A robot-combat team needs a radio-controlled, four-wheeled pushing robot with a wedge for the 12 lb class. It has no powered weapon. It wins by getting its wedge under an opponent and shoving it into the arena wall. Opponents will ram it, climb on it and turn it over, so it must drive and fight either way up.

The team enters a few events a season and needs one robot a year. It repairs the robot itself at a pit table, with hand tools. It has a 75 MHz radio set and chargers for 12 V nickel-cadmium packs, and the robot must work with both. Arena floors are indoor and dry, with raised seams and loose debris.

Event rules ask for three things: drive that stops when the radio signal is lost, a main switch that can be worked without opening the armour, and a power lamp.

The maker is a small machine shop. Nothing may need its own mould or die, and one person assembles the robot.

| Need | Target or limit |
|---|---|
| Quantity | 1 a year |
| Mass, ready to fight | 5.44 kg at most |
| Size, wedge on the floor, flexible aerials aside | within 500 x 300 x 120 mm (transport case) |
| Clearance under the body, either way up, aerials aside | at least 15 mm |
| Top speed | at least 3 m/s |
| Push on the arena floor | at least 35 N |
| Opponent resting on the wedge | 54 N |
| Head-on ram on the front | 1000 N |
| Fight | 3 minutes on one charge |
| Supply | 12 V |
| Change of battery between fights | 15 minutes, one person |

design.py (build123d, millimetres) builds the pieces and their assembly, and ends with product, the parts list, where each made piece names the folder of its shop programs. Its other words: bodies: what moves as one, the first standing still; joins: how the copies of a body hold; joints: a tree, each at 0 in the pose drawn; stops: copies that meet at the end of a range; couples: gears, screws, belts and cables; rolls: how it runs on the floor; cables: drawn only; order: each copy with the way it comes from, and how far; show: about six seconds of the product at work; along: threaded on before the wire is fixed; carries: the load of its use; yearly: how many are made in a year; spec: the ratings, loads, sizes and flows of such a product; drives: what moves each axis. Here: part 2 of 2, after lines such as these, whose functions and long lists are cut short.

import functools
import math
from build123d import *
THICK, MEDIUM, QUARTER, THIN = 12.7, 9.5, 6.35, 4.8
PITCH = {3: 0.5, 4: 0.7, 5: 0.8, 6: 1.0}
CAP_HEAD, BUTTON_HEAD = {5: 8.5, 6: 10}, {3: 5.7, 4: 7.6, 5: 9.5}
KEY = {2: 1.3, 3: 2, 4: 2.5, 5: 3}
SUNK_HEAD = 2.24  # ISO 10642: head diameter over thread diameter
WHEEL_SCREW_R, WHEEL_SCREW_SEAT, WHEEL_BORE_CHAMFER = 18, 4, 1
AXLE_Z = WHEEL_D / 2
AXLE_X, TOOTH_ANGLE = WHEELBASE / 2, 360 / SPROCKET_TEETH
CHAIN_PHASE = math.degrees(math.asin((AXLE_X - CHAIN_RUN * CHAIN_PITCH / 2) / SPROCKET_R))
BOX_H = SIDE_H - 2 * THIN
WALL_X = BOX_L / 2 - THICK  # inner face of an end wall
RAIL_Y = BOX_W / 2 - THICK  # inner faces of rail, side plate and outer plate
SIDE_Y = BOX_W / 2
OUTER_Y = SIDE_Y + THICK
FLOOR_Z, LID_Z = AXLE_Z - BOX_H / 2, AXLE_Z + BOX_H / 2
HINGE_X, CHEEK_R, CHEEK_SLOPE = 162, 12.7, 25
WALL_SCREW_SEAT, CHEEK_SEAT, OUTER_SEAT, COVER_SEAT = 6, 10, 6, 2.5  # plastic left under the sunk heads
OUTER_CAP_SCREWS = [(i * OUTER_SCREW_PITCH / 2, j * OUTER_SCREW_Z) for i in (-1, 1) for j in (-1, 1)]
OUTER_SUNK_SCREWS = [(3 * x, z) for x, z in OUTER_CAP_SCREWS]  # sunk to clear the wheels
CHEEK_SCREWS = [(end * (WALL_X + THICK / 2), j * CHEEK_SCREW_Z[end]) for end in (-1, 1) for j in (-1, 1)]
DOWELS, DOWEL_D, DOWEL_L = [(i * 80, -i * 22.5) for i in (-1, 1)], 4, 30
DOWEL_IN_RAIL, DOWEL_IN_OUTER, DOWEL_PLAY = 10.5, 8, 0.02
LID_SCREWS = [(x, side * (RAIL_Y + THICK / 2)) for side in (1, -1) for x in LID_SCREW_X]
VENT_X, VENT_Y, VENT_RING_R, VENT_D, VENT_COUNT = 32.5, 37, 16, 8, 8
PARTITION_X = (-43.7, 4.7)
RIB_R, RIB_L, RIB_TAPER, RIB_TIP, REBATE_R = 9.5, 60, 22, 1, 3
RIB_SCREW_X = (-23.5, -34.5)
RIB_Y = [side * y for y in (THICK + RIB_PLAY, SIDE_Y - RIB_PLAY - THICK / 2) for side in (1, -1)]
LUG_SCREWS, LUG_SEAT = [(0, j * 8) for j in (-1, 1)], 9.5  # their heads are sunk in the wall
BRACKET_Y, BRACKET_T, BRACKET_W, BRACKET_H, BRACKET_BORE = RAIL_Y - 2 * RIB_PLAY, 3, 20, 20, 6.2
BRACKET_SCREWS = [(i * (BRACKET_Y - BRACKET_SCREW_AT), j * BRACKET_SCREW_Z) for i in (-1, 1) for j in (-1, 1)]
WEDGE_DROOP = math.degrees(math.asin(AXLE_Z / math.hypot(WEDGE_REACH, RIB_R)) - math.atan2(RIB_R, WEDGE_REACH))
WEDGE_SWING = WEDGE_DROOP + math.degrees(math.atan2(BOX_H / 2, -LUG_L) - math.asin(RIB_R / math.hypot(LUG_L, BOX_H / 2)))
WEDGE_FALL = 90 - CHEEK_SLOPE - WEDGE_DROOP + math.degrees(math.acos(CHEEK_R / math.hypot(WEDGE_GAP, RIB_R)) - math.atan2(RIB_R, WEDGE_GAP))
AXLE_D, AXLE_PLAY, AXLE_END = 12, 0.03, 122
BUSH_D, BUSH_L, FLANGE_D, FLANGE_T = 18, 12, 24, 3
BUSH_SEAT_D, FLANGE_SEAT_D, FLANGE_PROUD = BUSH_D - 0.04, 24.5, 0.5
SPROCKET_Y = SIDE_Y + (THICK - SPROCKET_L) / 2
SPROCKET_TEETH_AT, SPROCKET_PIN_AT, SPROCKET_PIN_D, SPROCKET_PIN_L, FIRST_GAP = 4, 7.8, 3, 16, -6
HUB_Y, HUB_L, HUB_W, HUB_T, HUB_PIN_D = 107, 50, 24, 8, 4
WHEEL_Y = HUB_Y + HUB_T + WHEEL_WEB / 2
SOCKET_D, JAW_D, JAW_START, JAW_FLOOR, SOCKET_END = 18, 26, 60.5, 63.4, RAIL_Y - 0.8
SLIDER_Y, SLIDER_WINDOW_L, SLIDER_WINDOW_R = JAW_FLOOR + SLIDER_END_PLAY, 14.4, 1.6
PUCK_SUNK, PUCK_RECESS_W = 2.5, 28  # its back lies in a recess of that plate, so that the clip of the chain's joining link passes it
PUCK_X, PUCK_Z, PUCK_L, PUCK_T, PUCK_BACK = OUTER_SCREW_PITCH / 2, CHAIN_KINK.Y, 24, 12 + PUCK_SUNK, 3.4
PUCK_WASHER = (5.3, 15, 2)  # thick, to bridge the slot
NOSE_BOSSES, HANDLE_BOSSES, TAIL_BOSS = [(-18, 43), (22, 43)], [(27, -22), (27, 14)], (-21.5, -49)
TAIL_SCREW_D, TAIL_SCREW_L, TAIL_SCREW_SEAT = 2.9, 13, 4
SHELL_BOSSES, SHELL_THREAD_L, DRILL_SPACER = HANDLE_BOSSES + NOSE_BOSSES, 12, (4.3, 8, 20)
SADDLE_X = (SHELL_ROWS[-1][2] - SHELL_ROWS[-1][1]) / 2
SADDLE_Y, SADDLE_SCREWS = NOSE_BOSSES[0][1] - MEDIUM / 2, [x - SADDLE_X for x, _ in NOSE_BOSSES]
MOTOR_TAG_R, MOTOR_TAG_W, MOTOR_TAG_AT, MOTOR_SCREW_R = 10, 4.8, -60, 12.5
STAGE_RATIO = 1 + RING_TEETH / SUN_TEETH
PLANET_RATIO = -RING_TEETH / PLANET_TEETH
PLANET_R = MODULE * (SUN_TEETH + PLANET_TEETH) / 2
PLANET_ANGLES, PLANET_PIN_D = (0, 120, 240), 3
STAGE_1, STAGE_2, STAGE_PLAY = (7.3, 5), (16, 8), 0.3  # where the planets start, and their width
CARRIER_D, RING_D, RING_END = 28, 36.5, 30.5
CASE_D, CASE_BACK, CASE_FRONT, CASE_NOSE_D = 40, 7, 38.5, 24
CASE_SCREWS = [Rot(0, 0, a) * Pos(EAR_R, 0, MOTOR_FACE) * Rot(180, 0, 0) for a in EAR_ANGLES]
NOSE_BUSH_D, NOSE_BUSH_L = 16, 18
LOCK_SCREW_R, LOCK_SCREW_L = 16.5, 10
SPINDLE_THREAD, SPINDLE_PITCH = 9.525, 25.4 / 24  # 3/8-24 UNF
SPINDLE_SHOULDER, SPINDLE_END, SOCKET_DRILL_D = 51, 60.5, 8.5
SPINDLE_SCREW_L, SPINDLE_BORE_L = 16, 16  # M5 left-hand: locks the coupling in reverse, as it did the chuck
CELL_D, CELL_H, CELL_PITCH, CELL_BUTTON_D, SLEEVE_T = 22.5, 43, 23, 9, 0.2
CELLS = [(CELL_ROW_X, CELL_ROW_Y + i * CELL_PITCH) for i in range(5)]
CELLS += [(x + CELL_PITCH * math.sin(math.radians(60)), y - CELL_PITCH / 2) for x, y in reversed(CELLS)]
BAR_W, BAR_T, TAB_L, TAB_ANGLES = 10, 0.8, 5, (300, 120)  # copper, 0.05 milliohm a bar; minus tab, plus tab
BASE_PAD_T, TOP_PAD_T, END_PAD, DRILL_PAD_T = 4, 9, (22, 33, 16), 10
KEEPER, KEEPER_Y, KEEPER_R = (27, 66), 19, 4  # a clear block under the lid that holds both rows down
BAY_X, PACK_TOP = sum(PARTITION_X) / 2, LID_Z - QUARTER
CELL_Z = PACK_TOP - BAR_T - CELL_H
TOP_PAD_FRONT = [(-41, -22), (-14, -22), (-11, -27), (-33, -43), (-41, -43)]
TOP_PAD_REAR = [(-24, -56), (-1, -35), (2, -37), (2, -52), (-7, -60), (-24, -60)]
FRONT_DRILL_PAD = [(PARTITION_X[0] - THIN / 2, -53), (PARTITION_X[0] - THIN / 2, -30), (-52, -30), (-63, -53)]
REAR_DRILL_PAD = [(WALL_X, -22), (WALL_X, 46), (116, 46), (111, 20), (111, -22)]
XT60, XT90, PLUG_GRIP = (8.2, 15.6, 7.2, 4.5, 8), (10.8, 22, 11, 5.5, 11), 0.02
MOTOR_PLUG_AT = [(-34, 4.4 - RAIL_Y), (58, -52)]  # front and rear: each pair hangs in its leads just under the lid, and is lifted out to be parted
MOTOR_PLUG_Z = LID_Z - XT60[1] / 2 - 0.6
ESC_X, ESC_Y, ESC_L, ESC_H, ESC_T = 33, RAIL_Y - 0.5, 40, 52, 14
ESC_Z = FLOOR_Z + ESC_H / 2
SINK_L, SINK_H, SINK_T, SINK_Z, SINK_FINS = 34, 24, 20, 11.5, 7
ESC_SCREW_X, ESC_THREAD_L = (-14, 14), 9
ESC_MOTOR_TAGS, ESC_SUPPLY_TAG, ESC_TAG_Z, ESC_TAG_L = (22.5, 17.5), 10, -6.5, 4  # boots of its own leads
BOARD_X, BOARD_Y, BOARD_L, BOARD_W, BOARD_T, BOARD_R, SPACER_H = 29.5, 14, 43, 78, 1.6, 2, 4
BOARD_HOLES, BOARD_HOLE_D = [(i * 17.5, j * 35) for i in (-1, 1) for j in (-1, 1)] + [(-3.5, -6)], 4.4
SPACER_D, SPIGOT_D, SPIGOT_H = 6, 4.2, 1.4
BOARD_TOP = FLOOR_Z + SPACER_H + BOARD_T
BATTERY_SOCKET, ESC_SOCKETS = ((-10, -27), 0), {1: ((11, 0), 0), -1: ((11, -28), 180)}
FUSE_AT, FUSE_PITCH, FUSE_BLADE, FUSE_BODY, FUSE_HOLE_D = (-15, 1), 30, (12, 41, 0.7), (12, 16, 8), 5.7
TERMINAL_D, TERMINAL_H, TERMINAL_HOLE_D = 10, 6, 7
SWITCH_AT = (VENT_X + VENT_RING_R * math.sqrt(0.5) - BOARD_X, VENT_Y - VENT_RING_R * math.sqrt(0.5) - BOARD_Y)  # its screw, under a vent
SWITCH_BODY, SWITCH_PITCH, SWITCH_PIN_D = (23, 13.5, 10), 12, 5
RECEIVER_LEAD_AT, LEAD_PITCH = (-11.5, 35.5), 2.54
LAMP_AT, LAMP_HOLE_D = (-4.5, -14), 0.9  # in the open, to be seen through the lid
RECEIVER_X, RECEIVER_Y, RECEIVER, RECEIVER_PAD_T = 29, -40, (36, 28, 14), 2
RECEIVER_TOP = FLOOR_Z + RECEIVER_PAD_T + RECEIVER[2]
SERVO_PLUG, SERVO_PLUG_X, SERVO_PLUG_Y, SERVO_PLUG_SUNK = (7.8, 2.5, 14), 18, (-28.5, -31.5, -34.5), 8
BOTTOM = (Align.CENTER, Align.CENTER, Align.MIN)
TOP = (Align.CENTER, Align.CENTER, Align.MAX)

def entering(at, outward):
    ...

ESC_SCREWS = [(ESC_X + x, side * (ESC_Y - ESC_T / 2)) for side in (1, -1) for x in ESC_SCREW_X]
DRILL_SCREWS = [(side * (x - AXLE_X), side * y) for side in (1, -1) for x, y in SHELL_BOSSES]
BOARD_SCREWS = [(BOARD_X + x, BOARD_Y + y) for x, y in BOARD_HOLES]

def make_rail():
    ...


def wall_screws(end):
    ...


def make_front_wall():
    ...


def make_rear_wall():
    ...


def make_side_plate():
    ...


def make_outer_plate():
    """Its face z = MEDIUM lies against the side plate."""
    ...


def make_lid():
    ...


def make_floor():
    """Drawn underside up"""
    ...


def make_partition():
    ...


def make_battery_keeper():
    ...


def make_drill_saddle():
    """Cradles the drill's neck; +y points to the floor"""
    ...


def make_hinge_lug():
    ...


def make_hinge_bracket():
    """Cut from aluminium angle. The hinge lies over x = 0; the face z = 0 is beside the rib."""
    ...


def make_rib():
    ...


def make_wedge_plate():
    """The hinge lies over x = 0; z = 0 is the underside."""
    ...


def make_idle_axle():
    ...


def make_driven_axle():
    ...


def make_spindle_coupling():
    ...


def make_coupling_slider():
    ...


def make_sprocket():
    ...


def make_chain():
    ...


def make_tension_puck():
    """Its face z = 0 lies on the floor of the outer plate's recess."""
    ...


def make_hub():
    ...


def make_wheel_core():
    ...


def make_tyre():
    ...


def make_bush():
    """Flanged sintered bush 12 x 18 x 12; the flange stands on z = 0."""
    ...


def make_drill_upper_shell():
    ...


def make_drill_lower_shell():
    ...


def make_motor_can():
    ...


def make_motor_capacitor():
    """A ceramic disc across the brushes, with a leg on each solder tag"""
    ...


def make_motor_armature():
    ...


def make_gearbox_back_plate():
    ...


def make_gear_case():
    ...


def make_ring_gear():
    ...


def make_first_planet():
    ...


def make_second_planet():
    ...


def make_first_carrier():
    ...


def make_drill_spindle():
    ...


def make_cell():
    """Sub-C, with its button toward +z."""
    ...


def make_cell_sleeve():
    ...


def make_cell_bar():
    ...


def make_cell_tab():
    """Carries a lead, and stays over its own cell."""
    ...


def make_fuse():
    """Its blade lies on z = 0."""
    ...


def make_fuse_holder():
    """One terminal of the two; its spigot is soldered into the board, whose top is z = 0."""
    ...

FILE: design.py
def pad(corners, thickness, radius=2):
    with BuildPart() as foam:
        with BuildSketch() as outline:
            with BuildLine():
                Polyline(*corners, close=True)
            make_face()
            fillet(outline.vertices(), radius)
        extrude(amount=thickness, dir=(0, 0, 1))
    return foam.part


def square_pad(length, width, thickness):
    return pad([(i * length / 2, j * width / 2) for i, j in ((-1, -1), (1, -1), (1, 1), (-1, 1))], thickness)


def make_battery_base_pad():
    return square_pad(PARTITION_X[1] - PARTITION_X[0] - THIN - 1, 2 * RAIL_Y - 1, BASE_PAD_T)


def make_battery_end_pad():
    return square_pad(*END_PAD)


def make_battery_front_pad():
    return pad(TOP_PAD_FRONT, TOP_PAD_T)


def make_battery_rear_pad():
    return pad(TOP_PAD_REAR, TOP_PAD_T)


def make_front_drill_pad():
    return pad(FRONT_DRILL_PAD, DRILL_PAD_T)


def make_rear_drill_pad():
    return pad(REAR_DRILL_PAD, DRILL_PAD_T)


def make_receiver_pad():
    return square_pad(*RECEIVER[:2], RECEIVER_PAD_T)


def make_controller_case():
    """Its back y = 0 faces the rail."""
    with BuildPart() as case:
        with Locations((0, ESC_T / 2)):
            Box(ESC_L, ESC_T, ESC_H)
        fillet(case.edges().filter_by(Axis.Y), 3)
        with Locations(*[(-(ESC_L + ESC_TAG_L) / 2, ESC_T / 2, z) for z in ESC_MOTOR_TAGS]):
            Cone(1.7, 2.4, ESC_TAG_L, rotation=(0, 90, 0))
        with Locations(*[(i * ESC_SUPPLY_TAG, ESC_T + ESC_TAG_L / 2, ESC_TAG_Z) for i in (-1, 1)]):
            Cone(1.7, 2.4, ESC_TAG_L, rotation=(90, 0, 0))
        with Locations((0, ESC_T + ESC_TAG_L / 2, ESC_TAG_Z)):  # gland of the signal lead
            Box(SERVO_PLUG[0], ESC_TAG_L, SERVO_PLUG[1])
        with Locations(*[entering((x, ESC_T / 2, -ESC_H / 2), (0, 0, -1)) for x in ESC_SCREW_X]):  # M3
            Hole(3 / 2, ESC_THREAD_L)
    return case.part


def make_controller_heat_sink():
    with BuildPart() as sink:
        with BuildSketch(Plane.XY.offset(SINK_Z - SINK_H / 2)):
            with Locations((0, ESC_T + 1.5)):
                Rectangle(SINK_L, 3)
            with Locations((0, ESC_T + SINK_T / 2)):
                with GridLocations((SINK_L - 2) / (SINK_FINS - 1), 0, SINK_FINS, 1):
                    Rectangle(2, SINK_T)
        extrude(amount=SINK_H)
    return sink.part


def on_socket(at, turn):
    return Pos(*at) * Rot(0, 0, turn)


def poles(place, size, z=0.0):
    """Plus and minus of a socket or its plug."""
    return [(place * Pos(i * size[2] / 2, 0, z)).position for i in (-1, 1)]


PLUG_PINS = [(p.X, p.Y) for p in poles(on_socket(*BATTERY_SOCKET), XT90)]
ESC_PINS = {side: [(p.X, p.Y) for p in poles(on_socket(*socket), XT60)] for side, socket in ESC_SOCKETS.items()}
FUSE_PINS = [(FUSE_AT[0], FUSE_AT[1] + j * FUSE_PITCH / 2) for j in (-1, 1)]  # from the battery, to the switch
SWITCH_PINS = [(SWITCH_AT[0] - SWITCH_PITCH, SWITCH_AT[1]), SWITCH_AT]  # from the fuse, to the loads
LAMP_PINS = [(LAMP_AT[0] + i * LEAD_PITCH / 2, LAMP_AT[1]) for i in (-1, 1)]


def make_power_board():
    with BuildPart() as board:
        with BuildSketch():
            RectangleRounded(BOARD_L, BOARD_W, BOARD_R)
        extrude(amount=BOARD_T)
        for places, d in ((BOARD_HOLES, BOARD_HOLE_D), (PLUG_PINS, XT90[3]), (FUSE_PINS, TERMINAL_HOLE_D), (SWITCH_PINS, SWITCH_PIN_D), (LAMP_PINS, LAMP_HOLE_D), (ESC_PINS[1] + ESC_PINS[-1], XT60[3])):
            with Locations(*places):
                Hole(d / 2)
    return board.part


def make_board_spacer():
    """Its spigot is soldered into the board, which lies on z = 0."""
    with BuildPart() as spacer:
        Cylinder(SPACER_D / 2, SPACER_H, align=TOP)
        Cylinder(SPIGOT_D / 2, SPIGOT_H, align=BOTTOM)
        Hole(3 / 2)  # M3
    return spacer.part


def plug_outline(size, inset=0.0):
    """The chamfered side is minus, and keys the plug."""
    thickness, width, *_ = size
    with BuildSketch() as outline:
        Rectangle(width - 2 * inset, thickness - 2 * inset)
        chamfer(outline.vertices().group_by(Axis.X)[-1], 2.6 - 0.6 * inset)
    return outline.sketch


def xt_socket(size, on_board=True):
    _, _, pitch, hole, step = size
    with BuildPart() as socket:
        extrude(plug_outline(size), 2 * step)
        extrude(Pos(0, 0, step) * plug_outline(size, 0.8), step, mode=Mode.SUBTRACT)
        if on_board:
            with GridLocations(pitch, 0, 2, 1):
                Cylinder(hole / 2 - 0.15, 3, align=TOP)
    return socket.part


def xt_plug(size):
    step = size[4]
    with BuildPart() as plug:
        extrude(Pos(0, 0, step) * plug_outline(size, 0.8 - PLUG_GRIP), step)
        extrude(Pos(0, 0, 2 * step) * plug_outline(size), step)
    return plug.part


def make_main_switch():
    """A hexagon key turns its screw, which presses a copper bridge on the contact under it."""
    with BuildPart() as switch:
        with Locations((-SWITCH_PITCH / 2, 0)):
            Box(*SWITCH_BODY, align=BOTTOM)
            with GridLocations(SWITCH_PITCH, 0, 2, 1):
                Cylinder(SWITCH_PIN_D / 2 - 0.15, 3, align=TOP)
        Cylinder(3.5, SWITCH_BODY[2] + 2, align=BOTTOM)
        hexagon_socket(SWITCH_BODY[2] + 2, 3, 2)
    return switch.part


def make_power_lamp():
    with BuildPart() as lamp:
        Cylinder(2.9, 1, align=BOTTOM)
        Cylinder(2.5, 8.6, align=BOTTOM)
        fillet(lamp.edges().sort_by(Axis.Z)[-1], 2)
        with GridLocations(LEAD_PITCH, 0, 2, 1):
            Cylinder(LAMP_HOLE_D / 2 - 0.15, 3, align=TOP)
    return lamp.part


def make_receiver():
    with BuildPart() as receiver:
        Box(*RECEIVER, align=TOP)
        fillet(receiver.edges().filter_by(Axis.Z), 2)
        with Locations(*[(SERVO_PLUG_X - RECEIVER_X, y - RECEIVER_Y) for y in SERVO_PLUG_Y]):
            Box(SERVO_PLUG[0] - 2 * PLUG_GRIP, SERVO_PLUG[1] - 2 * PLUG_GRIP, SERVO_PLUG_SUNK, align=TOP, mode=Mode.SUBTRACT)
    return receiver.part


def make_servo_plug():
    with BuildPart() as plug:
        Box(*SERVO_PLUG, align=BOTTOM)
    return plug.part


# ---------------------------------------------------------------- standard parts

def hexagon_socket(at, across, depth):
    with BuildSketch(Plane.XY.offset(at)) as hexagon:
        RegularPolygon(across / 2, 6, major_radius=False)
    extrude(hexagon.sketch, -depth, mode=Mode.SUBTRACT)


def cap_screw(d, length):
    with BuildPart() as screw:
        Cylinder(CAP_HEAD[d] / 2, d, align=BOTTOM)
        Cylinder(d / 2, length, align=TOP)
        rims = screw.edges().filter_by(GeomType.CIRCLE).sort_by(Axis.Z)
        chamfer([rims[0], rims[-1]], 0.1 * d)
        hexagon_socket(d, d - 1, 0.55 * d)
    return screw.part


def sunk_screw(d, length):
    with BuildPart() as screw:
        Cone(d / 2, SUNK_HEAD * d / 2, (SUNK_HEAD - 1) * d / 2, align=TOP)
        Cylinder(d / 2, length, align=TOP)
        chamfer(screw.edges().sort_by(Axis.Z)[0], 0.1 * d)
        hexagon_socket(0, KEY[d], 0.44 * d)
    return screw.part


def button_screw(d, length):
    with BuildPart() as screw:
        Cylinder(BUTTON_HEAD[d] / 2, 0.55 * d, align=BOTTOM)
        fillet(screw.edges().sort_by(Axis.Z)[-1], 0.48 * d)
        Cylinder(d / 2, length, align=TOP)
        hexagon_socket(0.55 * d, KEY[d], 0.33 * d)
    return screw.part


def make_drill_case_screw():
    with BuildPart() as screw:
        Cylinder(0.95 * TAIL_SCREW_D, 2.4, align=BOTTOM)
        fillet(screw.edges().sort_by(Axis.Z)[-1], 1)
        Cylinder(TAIL_SCREW_D / 2, TAIL_SCREW_L, align=TOP)
        chamfer(screw.edges().sort_by(Axis.Z)[0], 2.3, 1.1)
    return screw.part


def make_dowel():
    with BuildPart() as dowel:
        Cylinder(DOWEL_D / 2, DOWEL_L, align=BOTTOM)
        chamfer(dowel.edges().filter_by(GeomType.CIRCLE), 0.1 * DOWEL_D)
    return dowel.part


def make_clutch_lock_screw():
    with BuildPart() as screw:
        Cylinder(4 / 2, LOCK_SCREW_L, align=TOP)
        hexagon_socket(0, 2, 2)
    return screw.part


def make_lock_nut():
    with BuildPart() as nut:
        with BuildSketch():
            RegularPolygon(10 / 2, 6, major_radius=False)
        extrude(amount=5.2)
        Cylinder(9.4 / 2, 7, align=BOTTOM)
        fillet(nut.edges().sort_by(Axis.Z)[-1], 1)
        Hole(6 / 2)
    return nut.part


def washer(bore, outside, thickness):
    with BuildPart() as ring:
        Cylinder(outside / 2, thickness, align=BOTTOM)
        Hole(bore / 2)
    return ring.part


def spring_pin(d, length):
    """ISO 8752, drawn as fitted: free, it is a tenth larger than its hole."""
    with BuildPart() as pin:
        Cylinder(d / 2, length)
        chamfer(pin.edges().filter_by(GeomType.CIRCLE), 0.1 * d)
        Hole(0.3 * d)
        with Locations((d / 2, 0)):
            Box(d, 0.12 * d, length, mode=Mode.SUBTRACT)
    return pin.part


# ---------------------------------------------------------------- places

SIDES = (1, -1)  # right, left
# Each axle: joint, side, x, and how far it stands turned; the first two are on the drills
FRONT_TURN, REAR_TURN = 270 + CHAIN_PHASE - 2 * TOOTH_ANGLE - FIRST_GAP, 270 - CHAIN_PHASE - TOOTH_ANGLE - FIRST_GAP
AXLES = [("right front", 1, -AXLE_X, FRONT_TURN), ("left rear", -1, AXLE_X, REAR_TURN), ("right rear", 1, AXLE_X, REAR_TURN), ("left front", -1, -AXLE_X, FRONT_TURN)]
FLIP, ACROSS = Rot(180, 0, 0), Rot(90, 0, 0)
WEDGE = Pos(-HINGE_X, 0, AXLE_Z) * Rot(0, -WEDGE_DROOP, 0)
BOARD = Pos(BOARD_X, BOARD_Y, BOARD_TOP)


def on_side(side, y, x=0.0, z=0.0):
    """On that side of the robot, y from its middle, with z pointing outward."""
    return Pos(x, side * y, AXLE_Z + z) * Rot(-90 * side, 0, 0)


def on_end(end):
    return Location(Plane((end * WALL_X, 0, AXLE_Z), x_dir=(0, end, 0), z_dir=(end, 0, 0)))


def on_axles(y=0.0, count=4):
    return [on_side(side, y, x) * Rot(0, 0, turn) for _, side, x, turn in AXLES[:count]]


def in_drills(ratio=0.0):
    """Both drills' frames, turned as a part is that runs so many times as fast as the spindle."""
    return [on_side(side, 0, x) * Rot(0, 0, 90 - 90 * side + ratio * (turn - 90 + 90 * side)) for _, side, x, turn in AXLES[:2]]


def planet_places(ratio):
    return [place * Rot(0, 0, a) * Pos(PLANET_R, 0) * Rot(0, 0, PLANET_RATIO * ratio * (turn - 90 + 90 * side))
            for place, (_, side, _, turn) in zip(in_drills(ratio), AXLES) for a in PLANET_ANGLES]


def on_controller(side):
    return Pos(ESC_X, side * ESC_Y, ESC_Z) * Rot(0, 0, 90 + 90 * side)


def under_floor(places):
    return [Pos(x, y, FLOOR_Z - COVER_SEAT) * FLIP for x, y in places]


CELL_PLACES = [Pos(x, y, CELL_Z + CELL_H / 2) * Rot(180 * (k % 2 == 0), 0, 0) for k, (x, y) in enumerate(CELLS)]
BAR_PLACES = [Pos(*a, CELL_Z + CELL_H if k % 2 else CELL_Z - BAR_T) * Rot(0, 0, math.degrees(math.atan2(b[1] - a[1], b[0] - a[0])))
              for k, (a, b) in enumerate(zip(CELLS, CELLS[1:]))]
TAB_PLACES = [Pos(*at, CELL_Z + CELL_H) * Rot(0, 0, a) for at, a in zip((CELLS[0], CELLS[-1]), TAB_ANGLES)]
END_PAD_X = PARTITION_X[1] - (THIN + END_PAD[0]) / 2
BATTERY_PLUG, ESC_PLUGS = BOARD * on_socket(*BATTERY_SOCKET), [BOARD * on_socket(*ESC_SOCKETS[side]) for side in SIDES]
MOTOR_PLUGS = [Location(Plane((*at, MOTOR_PLUG_Z), x_dir=(0, 0, -1), z_dir=way)) for at, way in zip(MOTOR_PLUG_AT, ((1, 0, 0), (0, 1, 0)))]

if __name__ == "__main__":
    rail, side_plate, outer_plate, partition, saddle = make_rail(), make_side_plate(), make_outer_plate(), make_partition(), make_drill_saddle()
    rib, bush, sprocket, hub, puck = make_rib(), make_bush(), make_sprocket(), make_hub(), make_tension_puck()
    bracket = make_hinge_bracket()
    driven_axle, idle_axle, chain, wheel_core, tyre = make_driven_axle(), make_idle_axle(), make_chain(), make_wheel_core(), make_tyre()
    upper_shell, lower_shell, motor_can, armature = make_drill_upper_shell(), make_drill_lower_shell(), make_motor_can(), make_motor_armature()
    back_plate, gear_case, ring_gear, spindle = make_gearbox_back_plate(), make_gear_case(), make_ring_gear(), make_drill_spindle()
    first_carrier, first_planet, second_planet = make_first_carrier(), make_first_planet(), make_second_planet()
    coupling, capacitor, nose_bush = make_spindle_coupling(), make_motor_capacitor(), washer(AXLE_D + AXLE_PLAY, NOSE_BUSH_D, NOSE_BUSH_L)
    cell, sleeve, cell_bar, cell_tab, end_pad = make_cell(), make_cell_sleeve(), make_cell_bar(), make_cell_tab(), make_battery_end_pad()
    controller, heat_sink, servo_plug = make_controller_case(), make_controller_heat_sink(), make_servo_plug()
    cap_5x12, cap_5x16, cap_5x20, cap_6x30 = cap_screw(5, 12), cap_screw(5, 16), cap_screw(5, 20), cap_screw(6, 30)
    slider, spindle_screw, case_screw, drill_spacer = make_coupling_slider(), sunk_screw(5, SPINDLE_SCREW_L), make_drill_case_screw(), washer(*DRILL_SPACER)
    board_socket, lead_socket, lead_plug, terminal, button_5x6 = xt_socket(XT60), xt_socket(XT60, on_board=False), xt_plug(XT60), make_fuse_holder(), button_screw(5, 6)
    button_3x8, button_3x10, button_5x16, button_5x25 = button_screw(3, 8), button_screw(3, 10), button_screw(5, 16), button_screw(5, 25)
    button_4x12, button_4x20, button_4x40 = button_screw(4, 12), button_screw(4, 20), button_screw(4, 40)
    sunk_2x12, sunk_3x8, sunk_4x14 = sunk_screw(2, 12), sunk_screw(3, 8), sunk_screw(4, 14)
    lock_screw, spacer, puck_washer = make_clutch_lock_screw(), make_board_spacer(), washer(*PUCK_WASHER)
    pin_3x16, pin_4x24, dowel = spring_pin(SPROCKET_PIN_D, SPROCKET_PIN_L), spring_pin(HUB_PIN_D, HUB_W), make_dowel()
    outside, rib_face, flange = OUTER_Y + MEDIUM, RIB_Y[0] + THICK / 2, FLANGE_T - FLANGE_PROUD
    assembly = Compound(children=[
        Pos(0, 0, FLOOR_Z) * FLIP * make_floor(),  # Floor-1
        Pos(0, 0, LID_Z) * make_lid(),  # Lid-1
        on_end(-1) * make_front_wall(),  # Front wall-1
        on_end(1) * make_rear_wall(),  # Rear wall-1
        *[on_side(s, RAIL_Y) * rail for s in SIDES],  # Rail
        *[on_side(s, SIDE_Y) * side_plate for s in SIDES],  # Side plate
        *[on_side(s, outside) * FLIP * outer_plate for s in SIDES],  # Outer plate
        *[on_side(s, SIDE_Y - DOWEL_IN_RAIL + 0.2) * Pos(*at) * dowel for s in SIDES for at in DOWELS],  # Dowel
        *[Location(Plane((x - THIN / 2, 0, AXLE_Z), x_dir=(0, 1, 0), z_dir=(1, 0, 0))) * partition for x in PARTITION_X],  # Partition
        *[p * Pos(SADDLE_X, 0, SADDLE_Y) * saddle for p in in_drills()],  # Drill saddle
        *[p * entering((x, BOX_H / 2, at), (0, -1, 0)) * drill_spacer for p in in_drills() for x, at in HANDLE_BOSSES],  # Drill spacer
        on_side(-1, -THICK / 2, -HINGE_X) * make_hinge_lug(),  # Hinge lug-1
        *[on_side(s, BRACKET_Y, -HINGE_X) * bracket for s in SIDES],  # Hinge bracket
        WEDGE * Pos(0, 0, -RIB_R) * make_wedge_plate(),  # Wedge plate-1
        *[WEDGE * Pos(0, y + THICK / 2, 0) * ACROSS * rib for y in RIB_Y],  # Rib
        *[WEDGE * Pos(x, y, -RIB_R) * FLIP * sunk_4x14 for y in RIB_Y for x in RIB_SCREW_X],  # Rib screw
        *[on_side(s, OUTER_Y, -HINGE_X) * cap_6x30 for s in SIDES],  # Outer hinge bolt
        on_side(-1, rib_face, -HINGE_X) * cap_screw(6, 50),  # Middle hinge bolt-1
        on_side(1, rib_face, -HINGE_X) * washer(6.4, 12, 1.6),  # Hinge washer-1
        on_side(1, rib_face + 1.6, -HINGE_X) * make_lock_nut(),  # Hinge nut-1
        *[on_side(s, SIDE_Y - flange, x) * bush for _, s, x, _ in AXLES],  # Bush
        *[on_side(s, OUTER_Y + flange, x) * FLIP * bush for _, s, x, _ in AXLES],  # Bush
        *[p * Rot(0, 0, 90) * coupling for p in on_axles(0, 2)],  # Spindle coupling
        *[p * spindle_screw for p in on_axles(JAW_FLOOR, 2)],  # Spindle screw
        *[p * slider for p in on_axles(SLIDER_Y, 2)],  # Coupling slider
        *[p * driven_axle for p in on_axles()[:2]],  # Driven axle
        *[p * idle_axle for p in on_axles()[2:]],  # Idle axle
        *[p * sprocket for p in on_axles(SPROCKET_Y)],  # Sprocket
        *[p * hub for p in on_axles(HUB_Y)],  # Hub
        *[p * wheel_core for p in on_axles(WHEEL_Y)],  # Wheel core
        *[p * tyre for p in on_axles(WHEEL_Y)],  # Tyre
        *[p * ACROSS * pin_3x16 for p in on_axles(SPROCKET_Y + SPROCKET_PIN_AT)],  # Sprocket pin
        *[p * ACROSS * pin_4x24 for p in on_axles(HUB_Y + HUB_T / 2)],  # Hub pin
        *[p * Pos(i * WHEEL_SCREW_R, 0) * cap_5x12 for p in on_axles(HUB_Y + HUB_T + WHEEL_SCREW_SEAT) for i in (-1, 1)],  # Wheel screw
        *[on_side(s, SPROCKET_Y + SPROCKET_TEETH_AT) * chain for s in SIDES],  # Chain
        *[on_side(s, OUTER_Y + PUCK_SUNK) * Pos(PUCK_X, PUCK_Z) * puck for s in SIDES],  # Tension puck
        *[on_side(s, outside) * Pos(PUCK_X, PUCK_Z) * puck_washer for s in SIDES],  # Puck washer
        *[on_side(s, outside + PUCK_WASHER[2]) * Pos(PUCK_X, PUCK_Z) * cap_5x12 for s in SIDES],  # Puck screw
        *[p * upper_shell for p in in_drills()],  # Drill upper shell
        *[p * lower_shell for p in in_drills()],  # Drill lower shell
        *[p * entering((TAIL_BOSS[0], TAIL_SCREW_SEAT, TAIL_BOSS[1]), (0, 1, 0)) * case_screw for p in in_drills()],  # Drill case screw
        *[p * motor_can for p in in_drills()],  # Motor can
        *[p * armature for p in in_drills(STAGE_RATIO ** 2)],  # Motor armature
        *[p * capacitor for p in in_drills()],  # Motor capacitor
        *[p * back_plate for p in in_drills()],  # Gearbox back plate
        *[p * Pos(i * MOTOR_SCREW_R, 0, CASE_BACK) * sunk_3x8 for p in in_drills() for i in (-1, 1)],  # Motor screw
        *[p * ear * sunk_2x12 for p in in_drills() for ear in CASE_SCREWS],  # Gear case screw
        *[p * Pos(0, 0, SPINDLE_SHOULDER - STAGE_PLAY - NOSE_BUSH_L) * nose_bush for p in in_drills()],  # Spindle bush
        *[p * gear_case for p in in_drills()],  # Gear case
        *[p * ring_gear for p in in_drills()],  # Ring gear
        *[p * first_planet for p in planet_places(STAGE_RATIO)],  # First planet
        *[p * first_carrier for p in in_drills(STAGE_RATIO)],  # First carrier
        *[p * second_planet for p in planet_places(1)],  # Second planet
        *[p * spindle for p in in_drills(1)],  # Drill spindle
        *[p * Pos(i * LOCK_SCREW_R, 0, CASE_FRONT) * lock_screw for p in in_drills() for i in (-1, 1)],  # Clutch lock screw
        *[p * cell for p in CELL_PLACES],  # Cell
        *[p * sleeve for p in CELL_PLACES],  # Cell sleeve
        *[p * cell_bar for p in BAR_PLACES],  # Cell bar
        *[p * cell_tab for p in TAB_PLACES],  # Cell tab
        Pos(BAY_X, 0, FLOOR_Z) * make_battery_base_pad(),  # Battery base pad-1
        Pos(BAY_X, KEEPER_Y, PACK_TOP) * make_battery_keeper(),  # Battery keeper-1
        on_side(1, RAIL_Y - END_PAD[2], END_PAD_X, (BOX_H - END_PAD[1]) / 2) * end_pad,  # Battery end pad-1
        on_side(-1, RAIL_Y - END_PAD[2], END_PAD_X, BASE_PAD_T - (BOX_H - END_PAD[1]) / 2) * end_pad,  # Battery end pad-2
        Pos(0, 0, PACK_TOP) * make_battery_front_pad(),  # Battery front pad-1
        Pos(0, 0, PACK_TOP) * make_battery_rear_pad(),  # Battery rear pad-1
        Pos(0, 0, AXLE_Z + DRILL_PAD_T) * make_front_drill_pad(),  # Front drill pad-1
        Pos(0, 0, LID_Z - DRILL_PAD_T) * make_rear_drill_pad(),  # Rear drill pad-1
        *[on_controller(s) * controller for s in SIDES],  # Controller case
        *[on_controller(s) * heat_sink for s in SIDES],  # Controller heat sink
        *[p * button_3x10 for p in under_floor(ESC_SCREWS)],  # Controller screw
        BOARD * Pos(0, 0, -BOARD_T) * make_power_board(),  # Power board-1
        BATTERY_PLUG * xt_socket(XT90),  # Battery socket-1
        BATTERY_PLUG * xt_plug(XT90),  # Battery plug-1
        *[p * board_socket for p in ESC_PLUGS],  # Controller socket
        *[p * lead_plug for p in ESC_PLUGS],  # Controller plug
        *[p * lead_socket for p in MOTOR_PLUGS],  # Motor socket
        *[p * lead_plug for p in MOTOR_PLUGS],  # Motor plug
        *[BOARD * Pos(*at) * terminal for at in FUSE_PINS],  # Fuse holder
        BOARD * Pos(*FUSE_AT, TERMINAL_H) * make_fuse(),  # Fuse-1
        *[BOARD * Pos(*at, TERMINAL_H + FUSE_BLADE[2]) * button_5x6 for at in FUSE_PINS],  # Fuse screw
        BOARD * Pos(*SWITCH_AT) * make_main_switch(),  # Main switch-1
        BOARD * Pos(*LAMP_AT) * make_power_lamp(),  # Power lamp-1
        *[Pos(x, y, FLOOR_Z + SPACER_H) * spacer for x, y in BOARD_SCREWS],  # Board spacer
        *[p * button_3x8 for p in under_floor(BOARD_SCREWS)],  # Board screw
        Pos(RECEIVER_X, RECEIVER_Y, FLOOR_Z) * make_receiver_pad(),  # Receiver pad-1
        Pos(RECEIVER_X, RECEIVER_Y, RECEIVER_TOP) * make_receiver(),  # Receiver-1
        *[Pos(SERVO_PLUG_X, y, RECEIVER_TOP - SERVO_PLUG_SUNK) * servo_plug for y in SERVO_PLUG_Y],  # Servo plug
        *[Pos(x, y, LID_Z + COVER_SEAT) * button_4x12 for x, y in LID_SCREWS],  # Lid screw
        *[p * button_4x12 for p in under_floor(LID_SCREWS)],  # Floor screw
        *[p * button_4x40 for p in under_floor(DRILL_SCREWS)],  # Drill screw
        *[on_end(e) * Pos(x, y, WALL_SCREW_SEAT) * cap_5x16 for e in (-1, 1) for x, y in wall_screws(e)],  # Wall screw
        *[on_end(-1) * Pos(*at, THICK - LUG_SEAT) * FLIP * button_5x25 for at in LUG_SCREWS],  # Lug screw
        *[on_end(-1) * Pos(*at, THICK + BRACKET_T) * button_4x12 for at in BRACKET_SCREWS],  # Bracket screw
        *[on_side(s, SIDE_Y + CHEEK_SEAT, x, z) * button_4x20 for s in SIDES for x, z in CHEEK_SCREWS],  # Cheek screw
        *[on_side(s, outside, x, z) * cap_5x20 for s in SIDES for x, z in OUTER_CAP_SCREWS],  # Outer cap screw
        *[on_side(s, OUTER_Y + OUTER_SEAT, x, z) * button_5x16 for s in SIDES for x, z in OUTER_SUNK_SCREWS],  # Outer sunk screw
    ])


# ---------------------------------------------------------------- product

def copies(name, first, last=None):
    return [f"{name}-{k}" for k in range(first, (last or first) + 1)]


def each(number, *names):
    return [f"{name}-{number}" for name in names]


def made(name, material, finish):
    return {name: {"folder": name.lower().replace(" ", "_"), "material": material, "finish": finish}}


def bought(what, material, finish, grams, **more):
    return {"bought": what, "material": material, "finish": finish, "grams": grams, **more}


def thread(d, pitch, start, end, male=False):
    return {"male": male, "d": d, "pitch": pitch, "from": start, "to": end}


DRILL = "cordless drill drive: 550 motor 12 V 150 W with two-stage planetary gearbox 36:1"
WHEEL = "caster wheel 4 x 7/8 in, grey rubber on a polyolefin core"
CELL = "nickel-cadmium cell sub-C 1.2 V 2 Ah"
CONTROLLER = "reversing speed controller for brushed motors 12 V 60 A, 120 A peak, with signal-loss stop"

pieces = {
    **{k: v for name in ("Floor", "Lid", "Front wall", "Rear wall", "Rail", "Side plate", "Outer plate", "Partition", "Battery keeper", "Drill saddle", "Hinge lug", "Rib")
       for k, v in made(name, "PC", "clear #b49cac").items()},
    **{k: v for name in ("Battery base pad", "Battery end pad", "Battery front pad", "Battery rear pad", "Front drill pad", "Receiver pad")
       for k, v in made(name, "foam", "white foam").items()},
    **made("Rear drill pad", "foam", "grey foam"),
    **made("Wedge plate", "aluminium 6061-T6", "aluminium"),
    **made("Hub", "aluminium 6061-T6", "aluminium"),
    **made("Hinge bracket", "aluminium 6061-T6", "aluminium"),
    **made("Driven axle", "steel C45", "steel"),
    **made("Spindle coupling", "steel C45", "steel"),
    **made("Coupling slider", "steel C45", "steel"),
    **made("Idle axle", "steel C45", "steel"),
    **made("Sprocket", "steel C45", "steel"),
    **made("Tension puck", "acetal (POM)", "black plastic"),
    **made("Cell bar", "copper", "tin"),
    **made("Cell tab", "copper", "tin"),
    **made("Power board", "FR4", "green"),
    # Wheels and drills are listed as the builder reworks them by hand (screw holes, tapped bosses, sawn handle, air slots, clutch lock)
    "Wheel core": bought(WHEEL, "PP", "#b4b2b4 plastic", 58),

    "Tyre": bought(WHEEL, "TPE", "#aaa59c rubber", 58),
    "Bush": bought("flanged sintered bush 12 x 18 x 12, flange 24 x 3", "sintered bronze SINT-A50, oil-soaked", "bronze", 15),
    "Chain": bought("roller chain 04C-1, simplex, 70 pitches", "steel", "steel", 62),
    "Drill upper shell": bought("cordless drill housing, upper half, handle cut off", "ABS", "#23272f plastic", 42,
                                threads=[thread(4, PITCH[4], [x, 0, at], [x, -SHELL_THREAD_L, at]) for x, at in SHELL_BOSSES]),
    "Drill lower shell": bought("cordless drill housing, lower half, handle cut off", "ABS", "#23272f plastic", 42),
    "Motor can": bought(DRILL, "steel", "zinc steel", 155),
    "Motor armature": bought(DRILL, "steel", "copper", 85),
    "Gearbox back plate": bought(DRILL, "PA6-GF30", "#c2a66b plastic", 8),
    "Gear case": bought(DRILL, "PA6-GF30", "#c2a66b plastic", 24,
                        threads=[thread(4, PITCH[4], [i * LOCK_SCREW_R, 0, CASE_FRONT], [i * LOCK_SCREW_R, 0, RING_END]) for i in (-1, 1)]),
    "Motor screw": bought(DRILL, "steel", "zinc steel", 0.4),
    "Gear case screw": bought(DRILL, "steel", "zinc steel", 0.3),
    "Spindle bush": bought(DRILL, "sintered bronze", "bronze", 10),
    "Motor capacitor": bought("ceramic disc capacitor 100 nF 50 V", "ceramic", "#c8772a paint", 0.3),
    "Ring gear": bought(DRILL, "sintered steel", "grey steel", 42),
    "First planet": bought(DRILL, "sintered steel", "grey steel", 4),
    "First carrier": bought(DRILL, "sintered steel", "grey steel", 16),
    "Second planet": bought(DRILL, "sintered steel", "grey steel", 6),
    "Drill spindle": bought(DRILL, "hardened steel", "steel", 52,
                            threads=[thread(SPINDLE_THREAD, SPINDLE_PITCH, [0, 0, SPINDLE_SHOULDER], [0, 0, SPINDLE_END], male=True),
                                     thread(5, PITCH[5], [0, 0, SPINDLE_END], [0, 0, SPINDLE_END - SPINDLE_BORE_L])]),
    "Spindle screw": bought("countersunk socket screw M5 x 16, left-hand thread", "steel", "blackened steel", 3,
                            threads=[thread(5, PITCH[5], [0, 0, (1 - SUNK_HEAD) * 5 / 2], [0, 0, -SPINDLE_SCREW_L], male=True)]),
    "Drill spacer": bought("aluminium round spacer M4 x 20, plain, outside 8", "aluminium", "aluminium", 1.9),
    "Cell": bought(CELL, "steel", "nickel", 51),
    "Cell sleeve": bought(CELL, "card", "#9a6fa0 paint", 1),
    "Controller case": bought(CONTROLLER, "ABS", "#e04a14 plastic", 45,
                              threads=[thread(3, PITCH[3], [x, ESC_T / 2, -ESC_H / 2], [x, ESC_T / 2, ESC_THREAD_L - ESC_H / 2]) for x in ESC_SCREW_X]),
    "Controller heat sink": bought(CONTROLLER, "aluminium", "#9a7a28 paint", 22),
    "Receiver": bought("radio receiver 75 MHz, 5 V, with two wire aerials", "ABS", "black plastic", 18),
    "Servo plug": bought("servo plug, 3 pins at 2.54", "PA6", "black plastic", 0.5),
    "Battery socket": bought("XT90 board socket 90 A, 120 A peak", "PA6", "black plastic", 7),
    "Battery plug": bought("XT90 cable plug 90 A, 120 A peak", "PA6", "black plastic", 7),
    "Controller socket": bought("XT60 board socket 60 A, 100 A peak", "PA6", "black plastic", 3.5),
    "Controller plug": bought("XT60 cable plug 60 A, 100 A peak", "PA6", "black plastic", 3.5),
    "Motor socket": bought("XT60 cable socket 60 A, 100 A peak", "PA6", "black plastic", 3.5),
    "Motor plug": bought("XT60 cable plug 60 A, 100 A peak", "PA6", "black plastic", 3.5),
    "Main switch": bought("screw-type power switch 120 A, for a hexagon key", "PA6", "white plastic", 11),
    "Power lamp": bought("red LED 5 mm for 12 V, with built-in resistor", "epoxy", "red plastic", 0.3),
    "Sprocket pin": bought("slotted spring pin ISO 8752 3 x 16, heavy duty, 6.32 kN", "spring steel", "oiled spring steel", 0.6, flexible=True),
    "Hub pin": bought("slotted spring pin ISO 8752 4 x 24, heavy duty, 11.24 kN", "spring steel", "oiled spring steel", 1.4, flexible=True),
    "Board spacer": bought("solder-in threaded spacer M3 x 4, outside 6, tinned steel", "steel", "tin", 0.7,
                           threads=[thread(3, PITCH[3], [0, 0, -SPACER_H], [0, 0, SPIGOT_H])]),
    "Fuse": bought("bolt-down fuse MIDI 80 A 32 V, time-lag", "PA6", "white plastic", 4),
    "Fuse holder": bought("solder-in screw terminal M5, 130 A, tinned brass", "brass", "tin", 3.2,
                          threads=[thread(5, PITCH[5], [0, 0, TERMINAL_H], [0, 0, -SPIGOT_H])]),
    "Puck washer": bought("heavy washer DIN 7349 M5, 15 x 2, zinc steel", "steel", "zinc steel", 2.4),
    # The outer hinge bolts, wheel screws and clutch lock screws have a nylon locking patch (liquid locker cracks polycarbonate)
    **{name: {"bought": size, "finish": "zinc steel"} for name, size in {
        "Lid screw": "ISO7380 M4x12", "Floor screw": "ISO7380 M4x12", "Cheek screw": "ISO7380 M4x20", "Drill screw": "ISO7380 M4x40",
        "Controller screw": "ISO7380 M3x10", "Board screw": "ISO7380 M3x8", "Outer sunk screw": "ISO7380 M5x16", "Lug screw": "ISO7380 M5x25", "Bracket screw": "ISO7380 M4x12",
        "Wheel screw": "ISO4762 M5x12", "Wall screw": "ISO4762 M5x16", "Outer cap screw": "ISO4762 M5x20", "Puck screw": "ISO4762 M5x12",
        "Outer hinge bolt": "ISO4762 M6x30", "Middle hinge bolt": "ISO4762 M6x50", "Hinge washer": "ISO7089 M6", "Hinge nut": "ISO7040 M6",
        "Rib screw": "ISO10642 M4x14", "Clutch lock screw": "ISO4026 M4x10", "Fuse screw": "ISO7380 M5x6", "Drill case screw": "TAPPING 2.9x13",
        "Dowel": "ISO2338 4x30"}.items()},
}

X, Y, Z = Vector(1, 0, 0), Vector(0, 1, 0), Vector(0, 0, 1)


def hinge(name, on, at):
    return {"name": name, "type": "hinge", "on": on, "moves": name, "at": at, "axis": Y}


# The middle bolt's lock nut is set slack, so the bolt floats; it is counted with the wedge
bodies = {"frame": ["Floor-1"], "wedge": each(1, "Wedge plate", "Middle hinge bolt", "Hinge washer", "Hinge nut") + copies("Rib", 1, 4) + copies("Rib screw", 1, 8)}
# The floor or the opponent sets the wedge; it falls below 0 only when the robot is lifted
joints = [{**hinge("wedge", "frame", WEDGE.position), "range": [-WEDGE_FALL, WEDGE_SWING], "holds_by": "load", "lifted": True}]
couples, joins = [], []
for n, (name, side, x, _) in enumerate(AXLES, 1):
    shaft = each(n, "Driven axle", "Coupling slider", "Spindle coupling", "Spindle screw", "Drill spindle") if n < 3 else each(n - 2, "Idle axle")
    bodies[name] = shaft + each(n, "Sprocket", "Sprocket pin", "Hub", "Hub pin", "Wheel core", "Tyre") + copies("Wheel screw", 2 * n - 1, 2 * n)
    joints.append(hinge(name, "frame", [x, side * WHEEL_Y, AXLE_Z]))
    rail_number = SIDES.index(side) + 1
    joins += [[f"Bush-{n}", f"Rail-{rail_number}", "press"], [f"Bush-{n + 4}", f"Outer plate-{rail_number}", "press"]]
    joins += [[f"{part} pin-{n}", other, "press"] for part in ("Sprocket", "Hub") for other in (f"{part}-{n}", shaft[0])]
for n, drill in enumerate(("front", "rear"), 1):
    driven, idle, at = AXLES[n - 1][0], AXLES[n + 1][0], in_drills()[n - 1].position
    joins.append([*each(n, "Motor capacitor", "Motor can"), "solder"])
    couples.append({"follows": idle, "drive": driven, "between": [f"Sprocket-{n + 2}", f"Sprocket-{n}"], "belt": f"Chain-{n}"})
    # The gearing, from the spindle back to the motor
    slower, slower_copy = driven, f"Drill spindle-{n}"
    for faster, faster_piece, gear, ratio in ((f"{drill} carrier", "First carrier", "Second planet", 1), (f"{drill} armature", "Motor armature", "First planet", STAGE_RATIO)):
        bodies[faster] = each(n, faster_piece)
        joints.append(hinge(faster, "frame", at))
        couples.append({"follows": faster, "drive": slower, "ratio": STAGE_RATIO, "between": [f"{faster_piece}-{n}", slower_copy], "unit": True})
        for k in range(3 * n - 2, 3 * n + 1):
            name = f"{gear.lower()} {k}"
            bodies[name] = each(k, gear)
            joints.append(hinge(name, slower, planet_places(ratio)[k - 1].position))
            couples.append({"follows": name, "drive": slower, "ratio": PLANET_RATIO, "between": [f"{gear}-{k}", slower_copy], "unit": True})
        slower, slower_copy = faster, f"{faster_piece}-{n}"
joins += [[f"Cell bar-{k}", f"Cell-{m}", "solder"] for k in range(1, 10) for m in (k, k + 1)] + [["Cell tab-1", "Cell-1", "solder"], ["Cell tab-2", "Cell-10", "solder"]]
joins += [[part, "Power board-1", "solder"]
          for part in each(1, "Battery socket", "Main switch", "Power lamp") + copies("Controller socket", 1, 2) + copies("Fuse holder", 1, 2) + copies("Board spacer", 1, 5)]
# The plugs are held by their spring contacts, and pull out by hand
joins += [[*each(n, f"{of} plug", f"{of} socket"), "press"] for of, n in (("Battery", 1), ("Controller", 1), ("Controller", 2), ("Motor", 1), ("Motor", 2))]
joins += [[plug, "Receiver-1", "press"] for plug in copies("Servo plug", 1, 3)]
# The foam is self-adhesive, and the keeper is on clear tape; the receiver sticks by hook-and-loop tape, and peels off
joins += [[*each(1, part, base), "glue"] for part, base in (
    ("Battery base pad", "Floor"), ("Receiver pad", "Floor"), ("Receiver pad", "Receiver"),
    ("Front drill pad", "Partition"), ("Rear drill pad", "Lid"), ("Battery keeper", "Lid"))]
joins += [[*each(n, "Battery end pad", "Rail"), "glue"] for n in (1, 2)]
joins += [["Battery front pad-1", "Cell tab-1", "glue"], ["Battery rear pad-1", "Cell tab-2", "glue"]]


def put(parts, way=None, travel=60):
    return {"put": parts} if way is None else {"put": parts, "from": way, "travel": travel}


def group(name, *steps):
    return {"group": name, "steps": list(steps)}


def pin_way(n):
    return Plane(on_axles()[n - 1]).y_dir


# Every lead is soldered on the bench: to the board, the motors' tags, the pack and the plugs. In the chassis they are only plugged in
order = [
    put(["Floor-1"]),
    group("power board", put(["Power board-1"]), put(copies("Board spacer", 1, 5), -Z),
          put(each(1, "Battery socket", "Main switch", "Power lamp") + copies("Controller socket", 1, 2) + copies("Fuse holder", 1, 2), Z), put(["Fuse-1"], Z), put(copies("Fuse screw", 1, 2), Z)),
    put(["@power board"], Z), put(copies("Board screw", 1, 5), -Z), put(copies("Drill saddle", 1, 2) + copies("Drill spacer", 1, 4), Z)]
for n, side in enumerate(SIDES, 1):
    gearmotor = each(n, "Motor can", "Motor armature", "Gearbox back plate", "Gear case", "Ring gear", "First carrier", "Drill spindle", "Spindle bush")
    gearmotor += [copy for name, count in (("First planet", 3), ("Second planet", 3), ("Gear case screw", 3), ("Motor screw", 2))
                  for copy in copies(name, count * (n - 1) + 1, count * n)]
    order += [group(f"drill {n}", put(gearmotor), put(each(n, "Motor capacitor"), -side * X), put(copies("Clutch lock screw", 2 * n - 1, 2 * n), side * Y),
                    put(each(n, "Drill lower shell"), -Z), put(each(n, "Drill upper shell"), Z), put(each(n, "Drill case screw"), -Z),
                    *[put(each(n, part), side * Y) for part in ("Spindle coupling", "Spindle screw", "Coupling slider")]),  # grease keeps the slider in
              put([f"@drill {n}"], Z)]
order += [
    put(copies("Drill screw", 1, 8), -Z),
    put(each(1, "Receiver pad", "Battery base pad"), Z), put(["Receiver-1"], Z), put(copies("Servo plug", 1, 3), Z), put(copies("Partition", 1, 2), Z)]
for n, side in enumerate(SIDES, 1):
    order += [group(f"rail {n}", put(each(n, "Rail")), put([f"Bush-{n}", f"Bush-{n + 2}"] + copies("Dowel", 2 * n - 1, 2 * n), side * Y), put(each(n, "Battery end pad"), -side * Y)),
              put([f"@rail {n}"], side * Y, 100), put(each(n, "Controller case", "Controller heat sink"), Z), put(copies("Controller screw", 2 * n - 1, 2 * n), -Z)]
order += [
    put(copies("Floor screw", 1, 12), -Z), put(copies("Controller plug", 1, 2), Z),
    *[step for n, place in enumerate(MOTOR_PLUGS, 1)
      for step in (group(f"motor plug {n}", put(each(n, "Motor socket")), put(each(n, "Motor plug"), Plane(place).z_dir)), put([f"@motor plug {n}"], Z))],
    group("front wall", put(["Front wall-1"]), put(["Hinge lug-1"], -X), put(copies("Lug screw", 1, 2), X)),
    put(["@front wall"], -X), put(copies("Wall screw", 1, 4), -X), put(["Rear wall-1"], X), put(copies("Wall screw", 5, 8), X)]
for n, side in enumerate(SIDES, 1):
    out, both = side * Y, (n, n + 2)
    order += [put(each(n, "Driven axle", "Idle axle"), out), put([f"Sprocket-{k}" for k in both], out), *[put(each(k, "Sprocket pin"), pin_way(k), 25) for k in both],
              {"put": each(n, "Chain"), "in_place": "wound"},
              put(each(n, "Side plate"), out), put(each(n, "Tension puck") + copies("Cheek screw", 4 * n - 3, 4 * n), out),
              group(f"outer plate {n}", put(each(n, "Outer plate")), put([f"Bush-{k + 4}" for k in both], -out)),
              put([f"@outer plate {n}"], out), put(copies("Outer cap screw", 4 * n - 3, 4 * n) + copies("Outer sunk screw", 4 * n - 3, 4 * n), out),
              put(each(n, "Puck washer"), out), put(each(n, "Puck screw"), out)]
    for k in both:
        order += [put(each(k, "Hub"), out), put(each(k, "Hub pin"), pin_way(k), 30), put(each(k, "Wheel core", "Tyre"), out), put(copies("Wheel screw", 2 * k - 1, 2 * k), out)]
order += [
    group("battery", put(["Cell bar-1", "Cell bar-3", "Cell bar-5", "Cell bar-7", "Cell bar-9"]),
          *[put(each(k, "Cell", "Cell sleeve"), Z) for k in range(1, 11)], put([f"Cell bar-{k}" for k in range(2, 10, 2)] + copies("Cell tab", 1, 2), Z)),
    put(["@battery"], Z), put(each(1, "Battery plug", "Front drill pad", "Battery front pad", "Battery rear pad"), Z),
    group("lid", put(["Lid-1"]), put(each(1, "Rear drill pad", "Battery keeper"), -Z)), put(["@lid"], Z), put(copies("Lid screw", 1, 12), Z),
    group("wedge", put(["Wedge plate-1"]), put(copies("Rib", 1, 3), Plane(WEDGE).z_dir), put(copies("Rib screw", 1, 6), -Plane(WEDGE).z_dir)),
    put(["@wedge"], -X), {"put": ["Middle hinge bolt-1"], "path": [-52 * Y, 40 * Z]}, put(["Hinge washer-1"], Y, 15), put(["Hinge nut-1"], Y, 15),
    put(copies("Hinge bracket", 1, 2), Z), put(copies("Bracket screw", 1, 4), -X),
    put(["Rib-4"], Plane(WEDGE).z_dir), put(copies("Rib screw", 7, 8), -Plane(WEDGE).z_dir),
    put(["Outer hinge bolt-1"], Y), put(["Outer hinge bolt-2"], -Y)]


def cable(d, colour, *points):
    """A lead through these points; a pair is a point with its direction."""
    places = [Vector(p[0]) if len(p) == 2 else Vector(p) for p in points]
    ways = [Vector(p[1]) if len(p) == 2 else places[min(k + 1, len(places) - 1)] - places[max(k - 1, 0)] for k, p in enumerate(points)]
    return {"d": d, "finish": f"{colour} plastic", "through": [["frame", p, w.normalized()] for p, w in zip(places, ways)]}


def at_controller(side, x, y, z):
    return (on_controller(side) * Pos(x, y, z)).position


def at_board(x, y, z=0.0):
    return (BOARD * Pos(x, y, z)).position


def at_tab(n):
    return (TAB_PLACES[n] * Pos(TAB_L + BAR_W / 4, 0, BAR_T + AWG_10 / 2)).position


def motor_tag(n, j):
    return (in_drills()[n] * Pos(MOTOR_TAG_W / 2, j * MOTOR_TAG_R, MOTOR_TAG_AT)).position


def down_into(pole, way, radius):
    """The quarter turn by which a lead that comes this way goes down into its plug."""
    way = Vector(way).normalized()
    return [(pole + (Z * math.cos(a) - way * (1 - math.sin(a))) * radius, way * math.cos(a) - Z * math.sin(a)) for a in (0, math.pi / 4, math.pi / 2)]


def supply_lead(side, i, colour):
    """From a controller, under its heat sink, up beside the fingers' room and down into its plug."""
    start, end = at_controller(side, i * ESC_SUPPLY_TAG, SUPPLY_END, ESC_TAG_Z), poles(ESC_PLUGS[SIDES.index(side)], XT60, 3 * XT60[4])[i < 0]
    points, way = ([(45, 43, 41), (48, 38, 42.5), (50.5, 33.5, 47.5), (51, 29, 57)], (-0.45, -side)) if start.X > ESC_X else \
                  ([(21, 42, 43), (20, 33, 48), (23, 26, 57)], (0.7, -0.6 * side))
    return cable(AWG_14, colour, (start, -side * Y), *[(x, side * y, z) for x, y, z in points], *down_into(end, way, 9))


def motor_leads(n, colours, from_controller, to_motor):
    """Both pairs of one motor: controller to plug, and socket to the motor's tags, each through its own points."""
    side, place, way = -SIDES[n], MOTOR_PLUGS[n], -Plane(MOTOR_PLUGS[n]).z_dir
    return [lead for k, colour in enumerate(colours) for lead in (
        cable(AWG_14, colour, (at_controller(side, MOTOR_END, ESC_T / 2, ESC_MOTOR_TAGS[k]), side * X), *from_controller[k], (poles(place, XT60, 3 * XT60[4])[k], way)),
        cable(AWG_14, colour, (poles(place, XT60)[k], way), *to_motor[k], (motor_tag(n, 2 * k - 1), side * X)))]


def whip():
    """The second aerial: a red lead wound round a thin spring wire, which rises through a left vent."""
    foot = [((32.5, -28, RECEIVER_TOP), Z), ((32.5, -21, 60), Z)]
    stem = [(32.5, -21, 82), (30, -18, 93), (25, -12, 103), (20, -5, 113), (21, -2, 126), (26, -2, 140), (27, -1, 155), (29, 0, 170), (33, 0, 184)]
    turns = [tuple(Vector(p) + Vector(1.4, 0).rotate(Axis.Z, 100 * k)) for k, p in enumerate(stem)]
    return [cable(0.8, "black", *foot, *stem, (38, 0, 200)), cable(1.8, "red", *[(Vector(p) + 1.4 * X, way) for p, way in foot], *turns)]


# Supply rails. Pack, fuse, plug, switch and leads have 56 milliohm, and each motor with its controller and leads 103
#   12 V, 31 A shoving an opponent, 112 A at a start or with both sides stalled: ten cells -> 10 AWG pair -> XT90 -> 80 A fuse -> main switch, which cuts everything
#     the fuse bears 112 A for longer than the pack lasts (1 minute), and opens in seconds at the 210 A of a short circuit
#   12 V, 15.5 A each, 75 A stalled: power board -> XT60 -> 14 AWG pairs -> left and right speed controllers
#   12 V, 0.02 A: main switch -> power lamp, which has its own resistor
#   5 V, 0.1 A: polyfuse -> Schottky diode -> 1640 uF -> low-dropout regulator, which needs 5.25 V -> servo lead -> receiver, which needs 4
#     a double stall leaves the regulator 5.3 V; a reversal from full speed pulls the rail lower for 45 ms, and the capacitors last 100
# Loads
#   front motor (right wheels): left controller -> XT60, red and yellow 14 AWG along the left rail
#   rear motor (left wheels): right controller -> XT60 behind the left controller, and back along the floor
#   each controller takes its pulses from the receiver by a servo lead, brakes by shorting its motor, and stops when the pulses stop
AWG_10, AWG_14, MOTOR_COLOURS = 4.2, 2.8, ("#e04a14", "yellow")
PLUG_TOP = RECEIVER_TOP - SERVO_PLUG_SUNK + SERVO_PLUG[2]
MOTOR_END, SUPPLY_END = -ESC_L / 2 - ESC_TAG_L, ESC_T + ESC_TAG_L
AERIAL = [(57, 26), (76, 30), (101, 39), (118, 49), (125, 63), (119, 77), (101, 88), (76, 99), (53, 103), (16, 101), (-12, 96), (-38, 82), (-58, 62),
          (-72, 36), (-75, 10), (-69, -10), (-53, -24), (-32, -32), (-8, -34), (12, -28), (31, -15), (46, 2), (56, 25), (52, 44), (41, 62), (26, 77),
          (7, 89), (-12, 90), (-32, 76), (-50, 52), (-53, 30), (-46, 7), (-35, -17), (-20, -36), (-2, -47), (13, -56), (24, -66)]
PACK_PLUS, PACK_MINUS = poles(BATTERY_PLUG, XT90, 3 * XT90[4])
cables = [
    cable(AWG_10, "red", (at_tab(1), (1, 1, 0.1)), (-4.5, -29.5, 72.5), *down_into(PACK_PLUS, (1, 0.8), 13)),
    cable(AWG_10, "black", (at_tab(0), (1, 0.73, 0.1)), (-11.5, -30.5, 73), (-4, -16.5, 73), (3, -11, 73), *down_into(PACK_MINUS, (1, -0.2), 13)),
    *[supply_lead(side, i, colour) for side in SIDES for i, colour in ((1, "red"), (-1, "black"))],
    *motor_leads(0, MOTOR_COLOURS, ([], []), ([(-48, -64, 69), (-59, -62, 64), (-73, -60, 59)], [(-47, -66, 65), (-56, -67, 58), (-64, -62, 43), (-72, -60, 39)])),
    *motor_leads(1, MOTOR_COLOURS,
                 ([(67, 57, 72), (69, 44, 73), (57, 8, 74), (58, -19, 72)], [(66, 58, 67), (68, 48, 69), (54, 15, 72), (55, -4, 69), (57, -18, 65)]),
                 ([(57, -62, 67), (56, -67, 56), (57, -67, 37), (56, -61, 27), (55, -49, 24), (54, 0, 25), (54, 33, 24), (55, 49, 27), (56, 60, 44), (62, 61, 55), (72, 60, 59)],
                  [(59, -60, 61), (61, -65, 52), (60, -66, 33), (59, -59, 25), (58, -44, 25), (58, -2, 24), (58, 40, 24), (58, 54, 25), (64, 61, 33), (75, 60, 40)])),
    cable(1.4, "red", (at_board(*RECEIVER_LEAD_AT), Z), (18, 48, 36), (19, 41, 40), (26, 9, 41), (31, -7, 41), (31, -19, 47), (26, -25, 52), (20, -28, 50),
          ((SERVO_PLUG_X, SERVO_PLUG_Y[0], PLUG_TOP), -Z)),
    cable(1.4, "white", ((SERVO_PLUG_X, SERVO_PLUG_Y[1], PLUG_TOP), Z), (18, -31, 55), (27, -27, 58), (31, -19, 50), (32, -1, 43), (31, 18, 41), (32, 40, 41),
          (at_controller(1, 0, SUPPLY_END, ESC_TAG_Z), Y)),
    cable(1.4, "white", ((SERVO_PLUG_X, SERVO_PLUG_Y[2], PLUG_TOP), Z), (19, -34, 52), (26, -34, 55), (33, -33, 50), (34, -37, 43), (33, -44, 41),
          (at_controller(-1, 0, SUPPLY_END, ESC_TAG_Z), -Y)),
    cable(2, "#f2ecd8", ((37, -28, RECEIVER_TOP), Z), (36, -27, 49), (31, -22, 66), (29, -9, 72), (30, 8, 69), (32, 17, 72), ((VENT_X, VENT_Y - VENT_RING_R, LID_Z + THIN - 1), Z),
          ((VENT_X + 7, 23, LID_Z + THIN + 6), (1, 0.2, 0)), *[(x, y, LID_Z + THIN + (1.4 if k < 20 else 3.5)) for k, (x, y) in enumerate(AERIAL)]),
    *whip(),
]

product = {
    "name": "12 lb wedge robot",
    "yearly": 1,
    "pieces": pieces,
    "bodies": bodies,
    "joins": joins,
    "joints": joints,
    "stops": [{"joint": "wedge", "at": WEDGE_SWING, "between": ["Rib-1", "Front wall-1"]},
              {"joint": "wedge", "at": -WEDGE_FALL, "between": ["Wedge plate-1", "Side plate-1"]}],
    "couples": couples,
    # 27000 rpm free and 4.2 mN m an ampere at the motor, through 36:1 at 75%; the pack gives a stalled motor 75 A
    "drives": [{"joint": AXLES[n - 1][0], "by": each(n, "Motor can", "Motor armature"), "rated": 1.5, "peak": 8.5, "speed": 4500} for n in (1, 2)],
    "rolls": {"along": -X, "wheels": [[name, f"Tyre-{n}"] for n, (name, *_) in enumerate(AXLES, 1)]},
    "cables": cables,
    "order": order,
    "show": [{"move": {"roll": 400}, "seconds": 1.4}, {"move": {"wedge": 105}, "seconds": 0.6}, {"move": {"wedge": 0}, "seconds": 0.6},
             {"move": {"roll": 100}, "seconds": 1.1}, {"move": {"roll": 450}, "seconds": 1}, {"move": {"roll": 0}, "seconds": 1.5}],
    "carries": [{"on": ["Wedge plate-1"], "newtons": 54}],  # an opponent of its own class
    "spec": {"grams": 5440, "volts": 12, "run_hours": 0.05,  # the limit of the 12 lb class, and a fight of three minutes
             "loads": [{"joint": AXLES[n][0], "newton_metres": 8.5} for n in (0, 1)] + [{"on": "Front wall-1", "newtons": 1000, "way": X}]},  # a stall; a ram
}
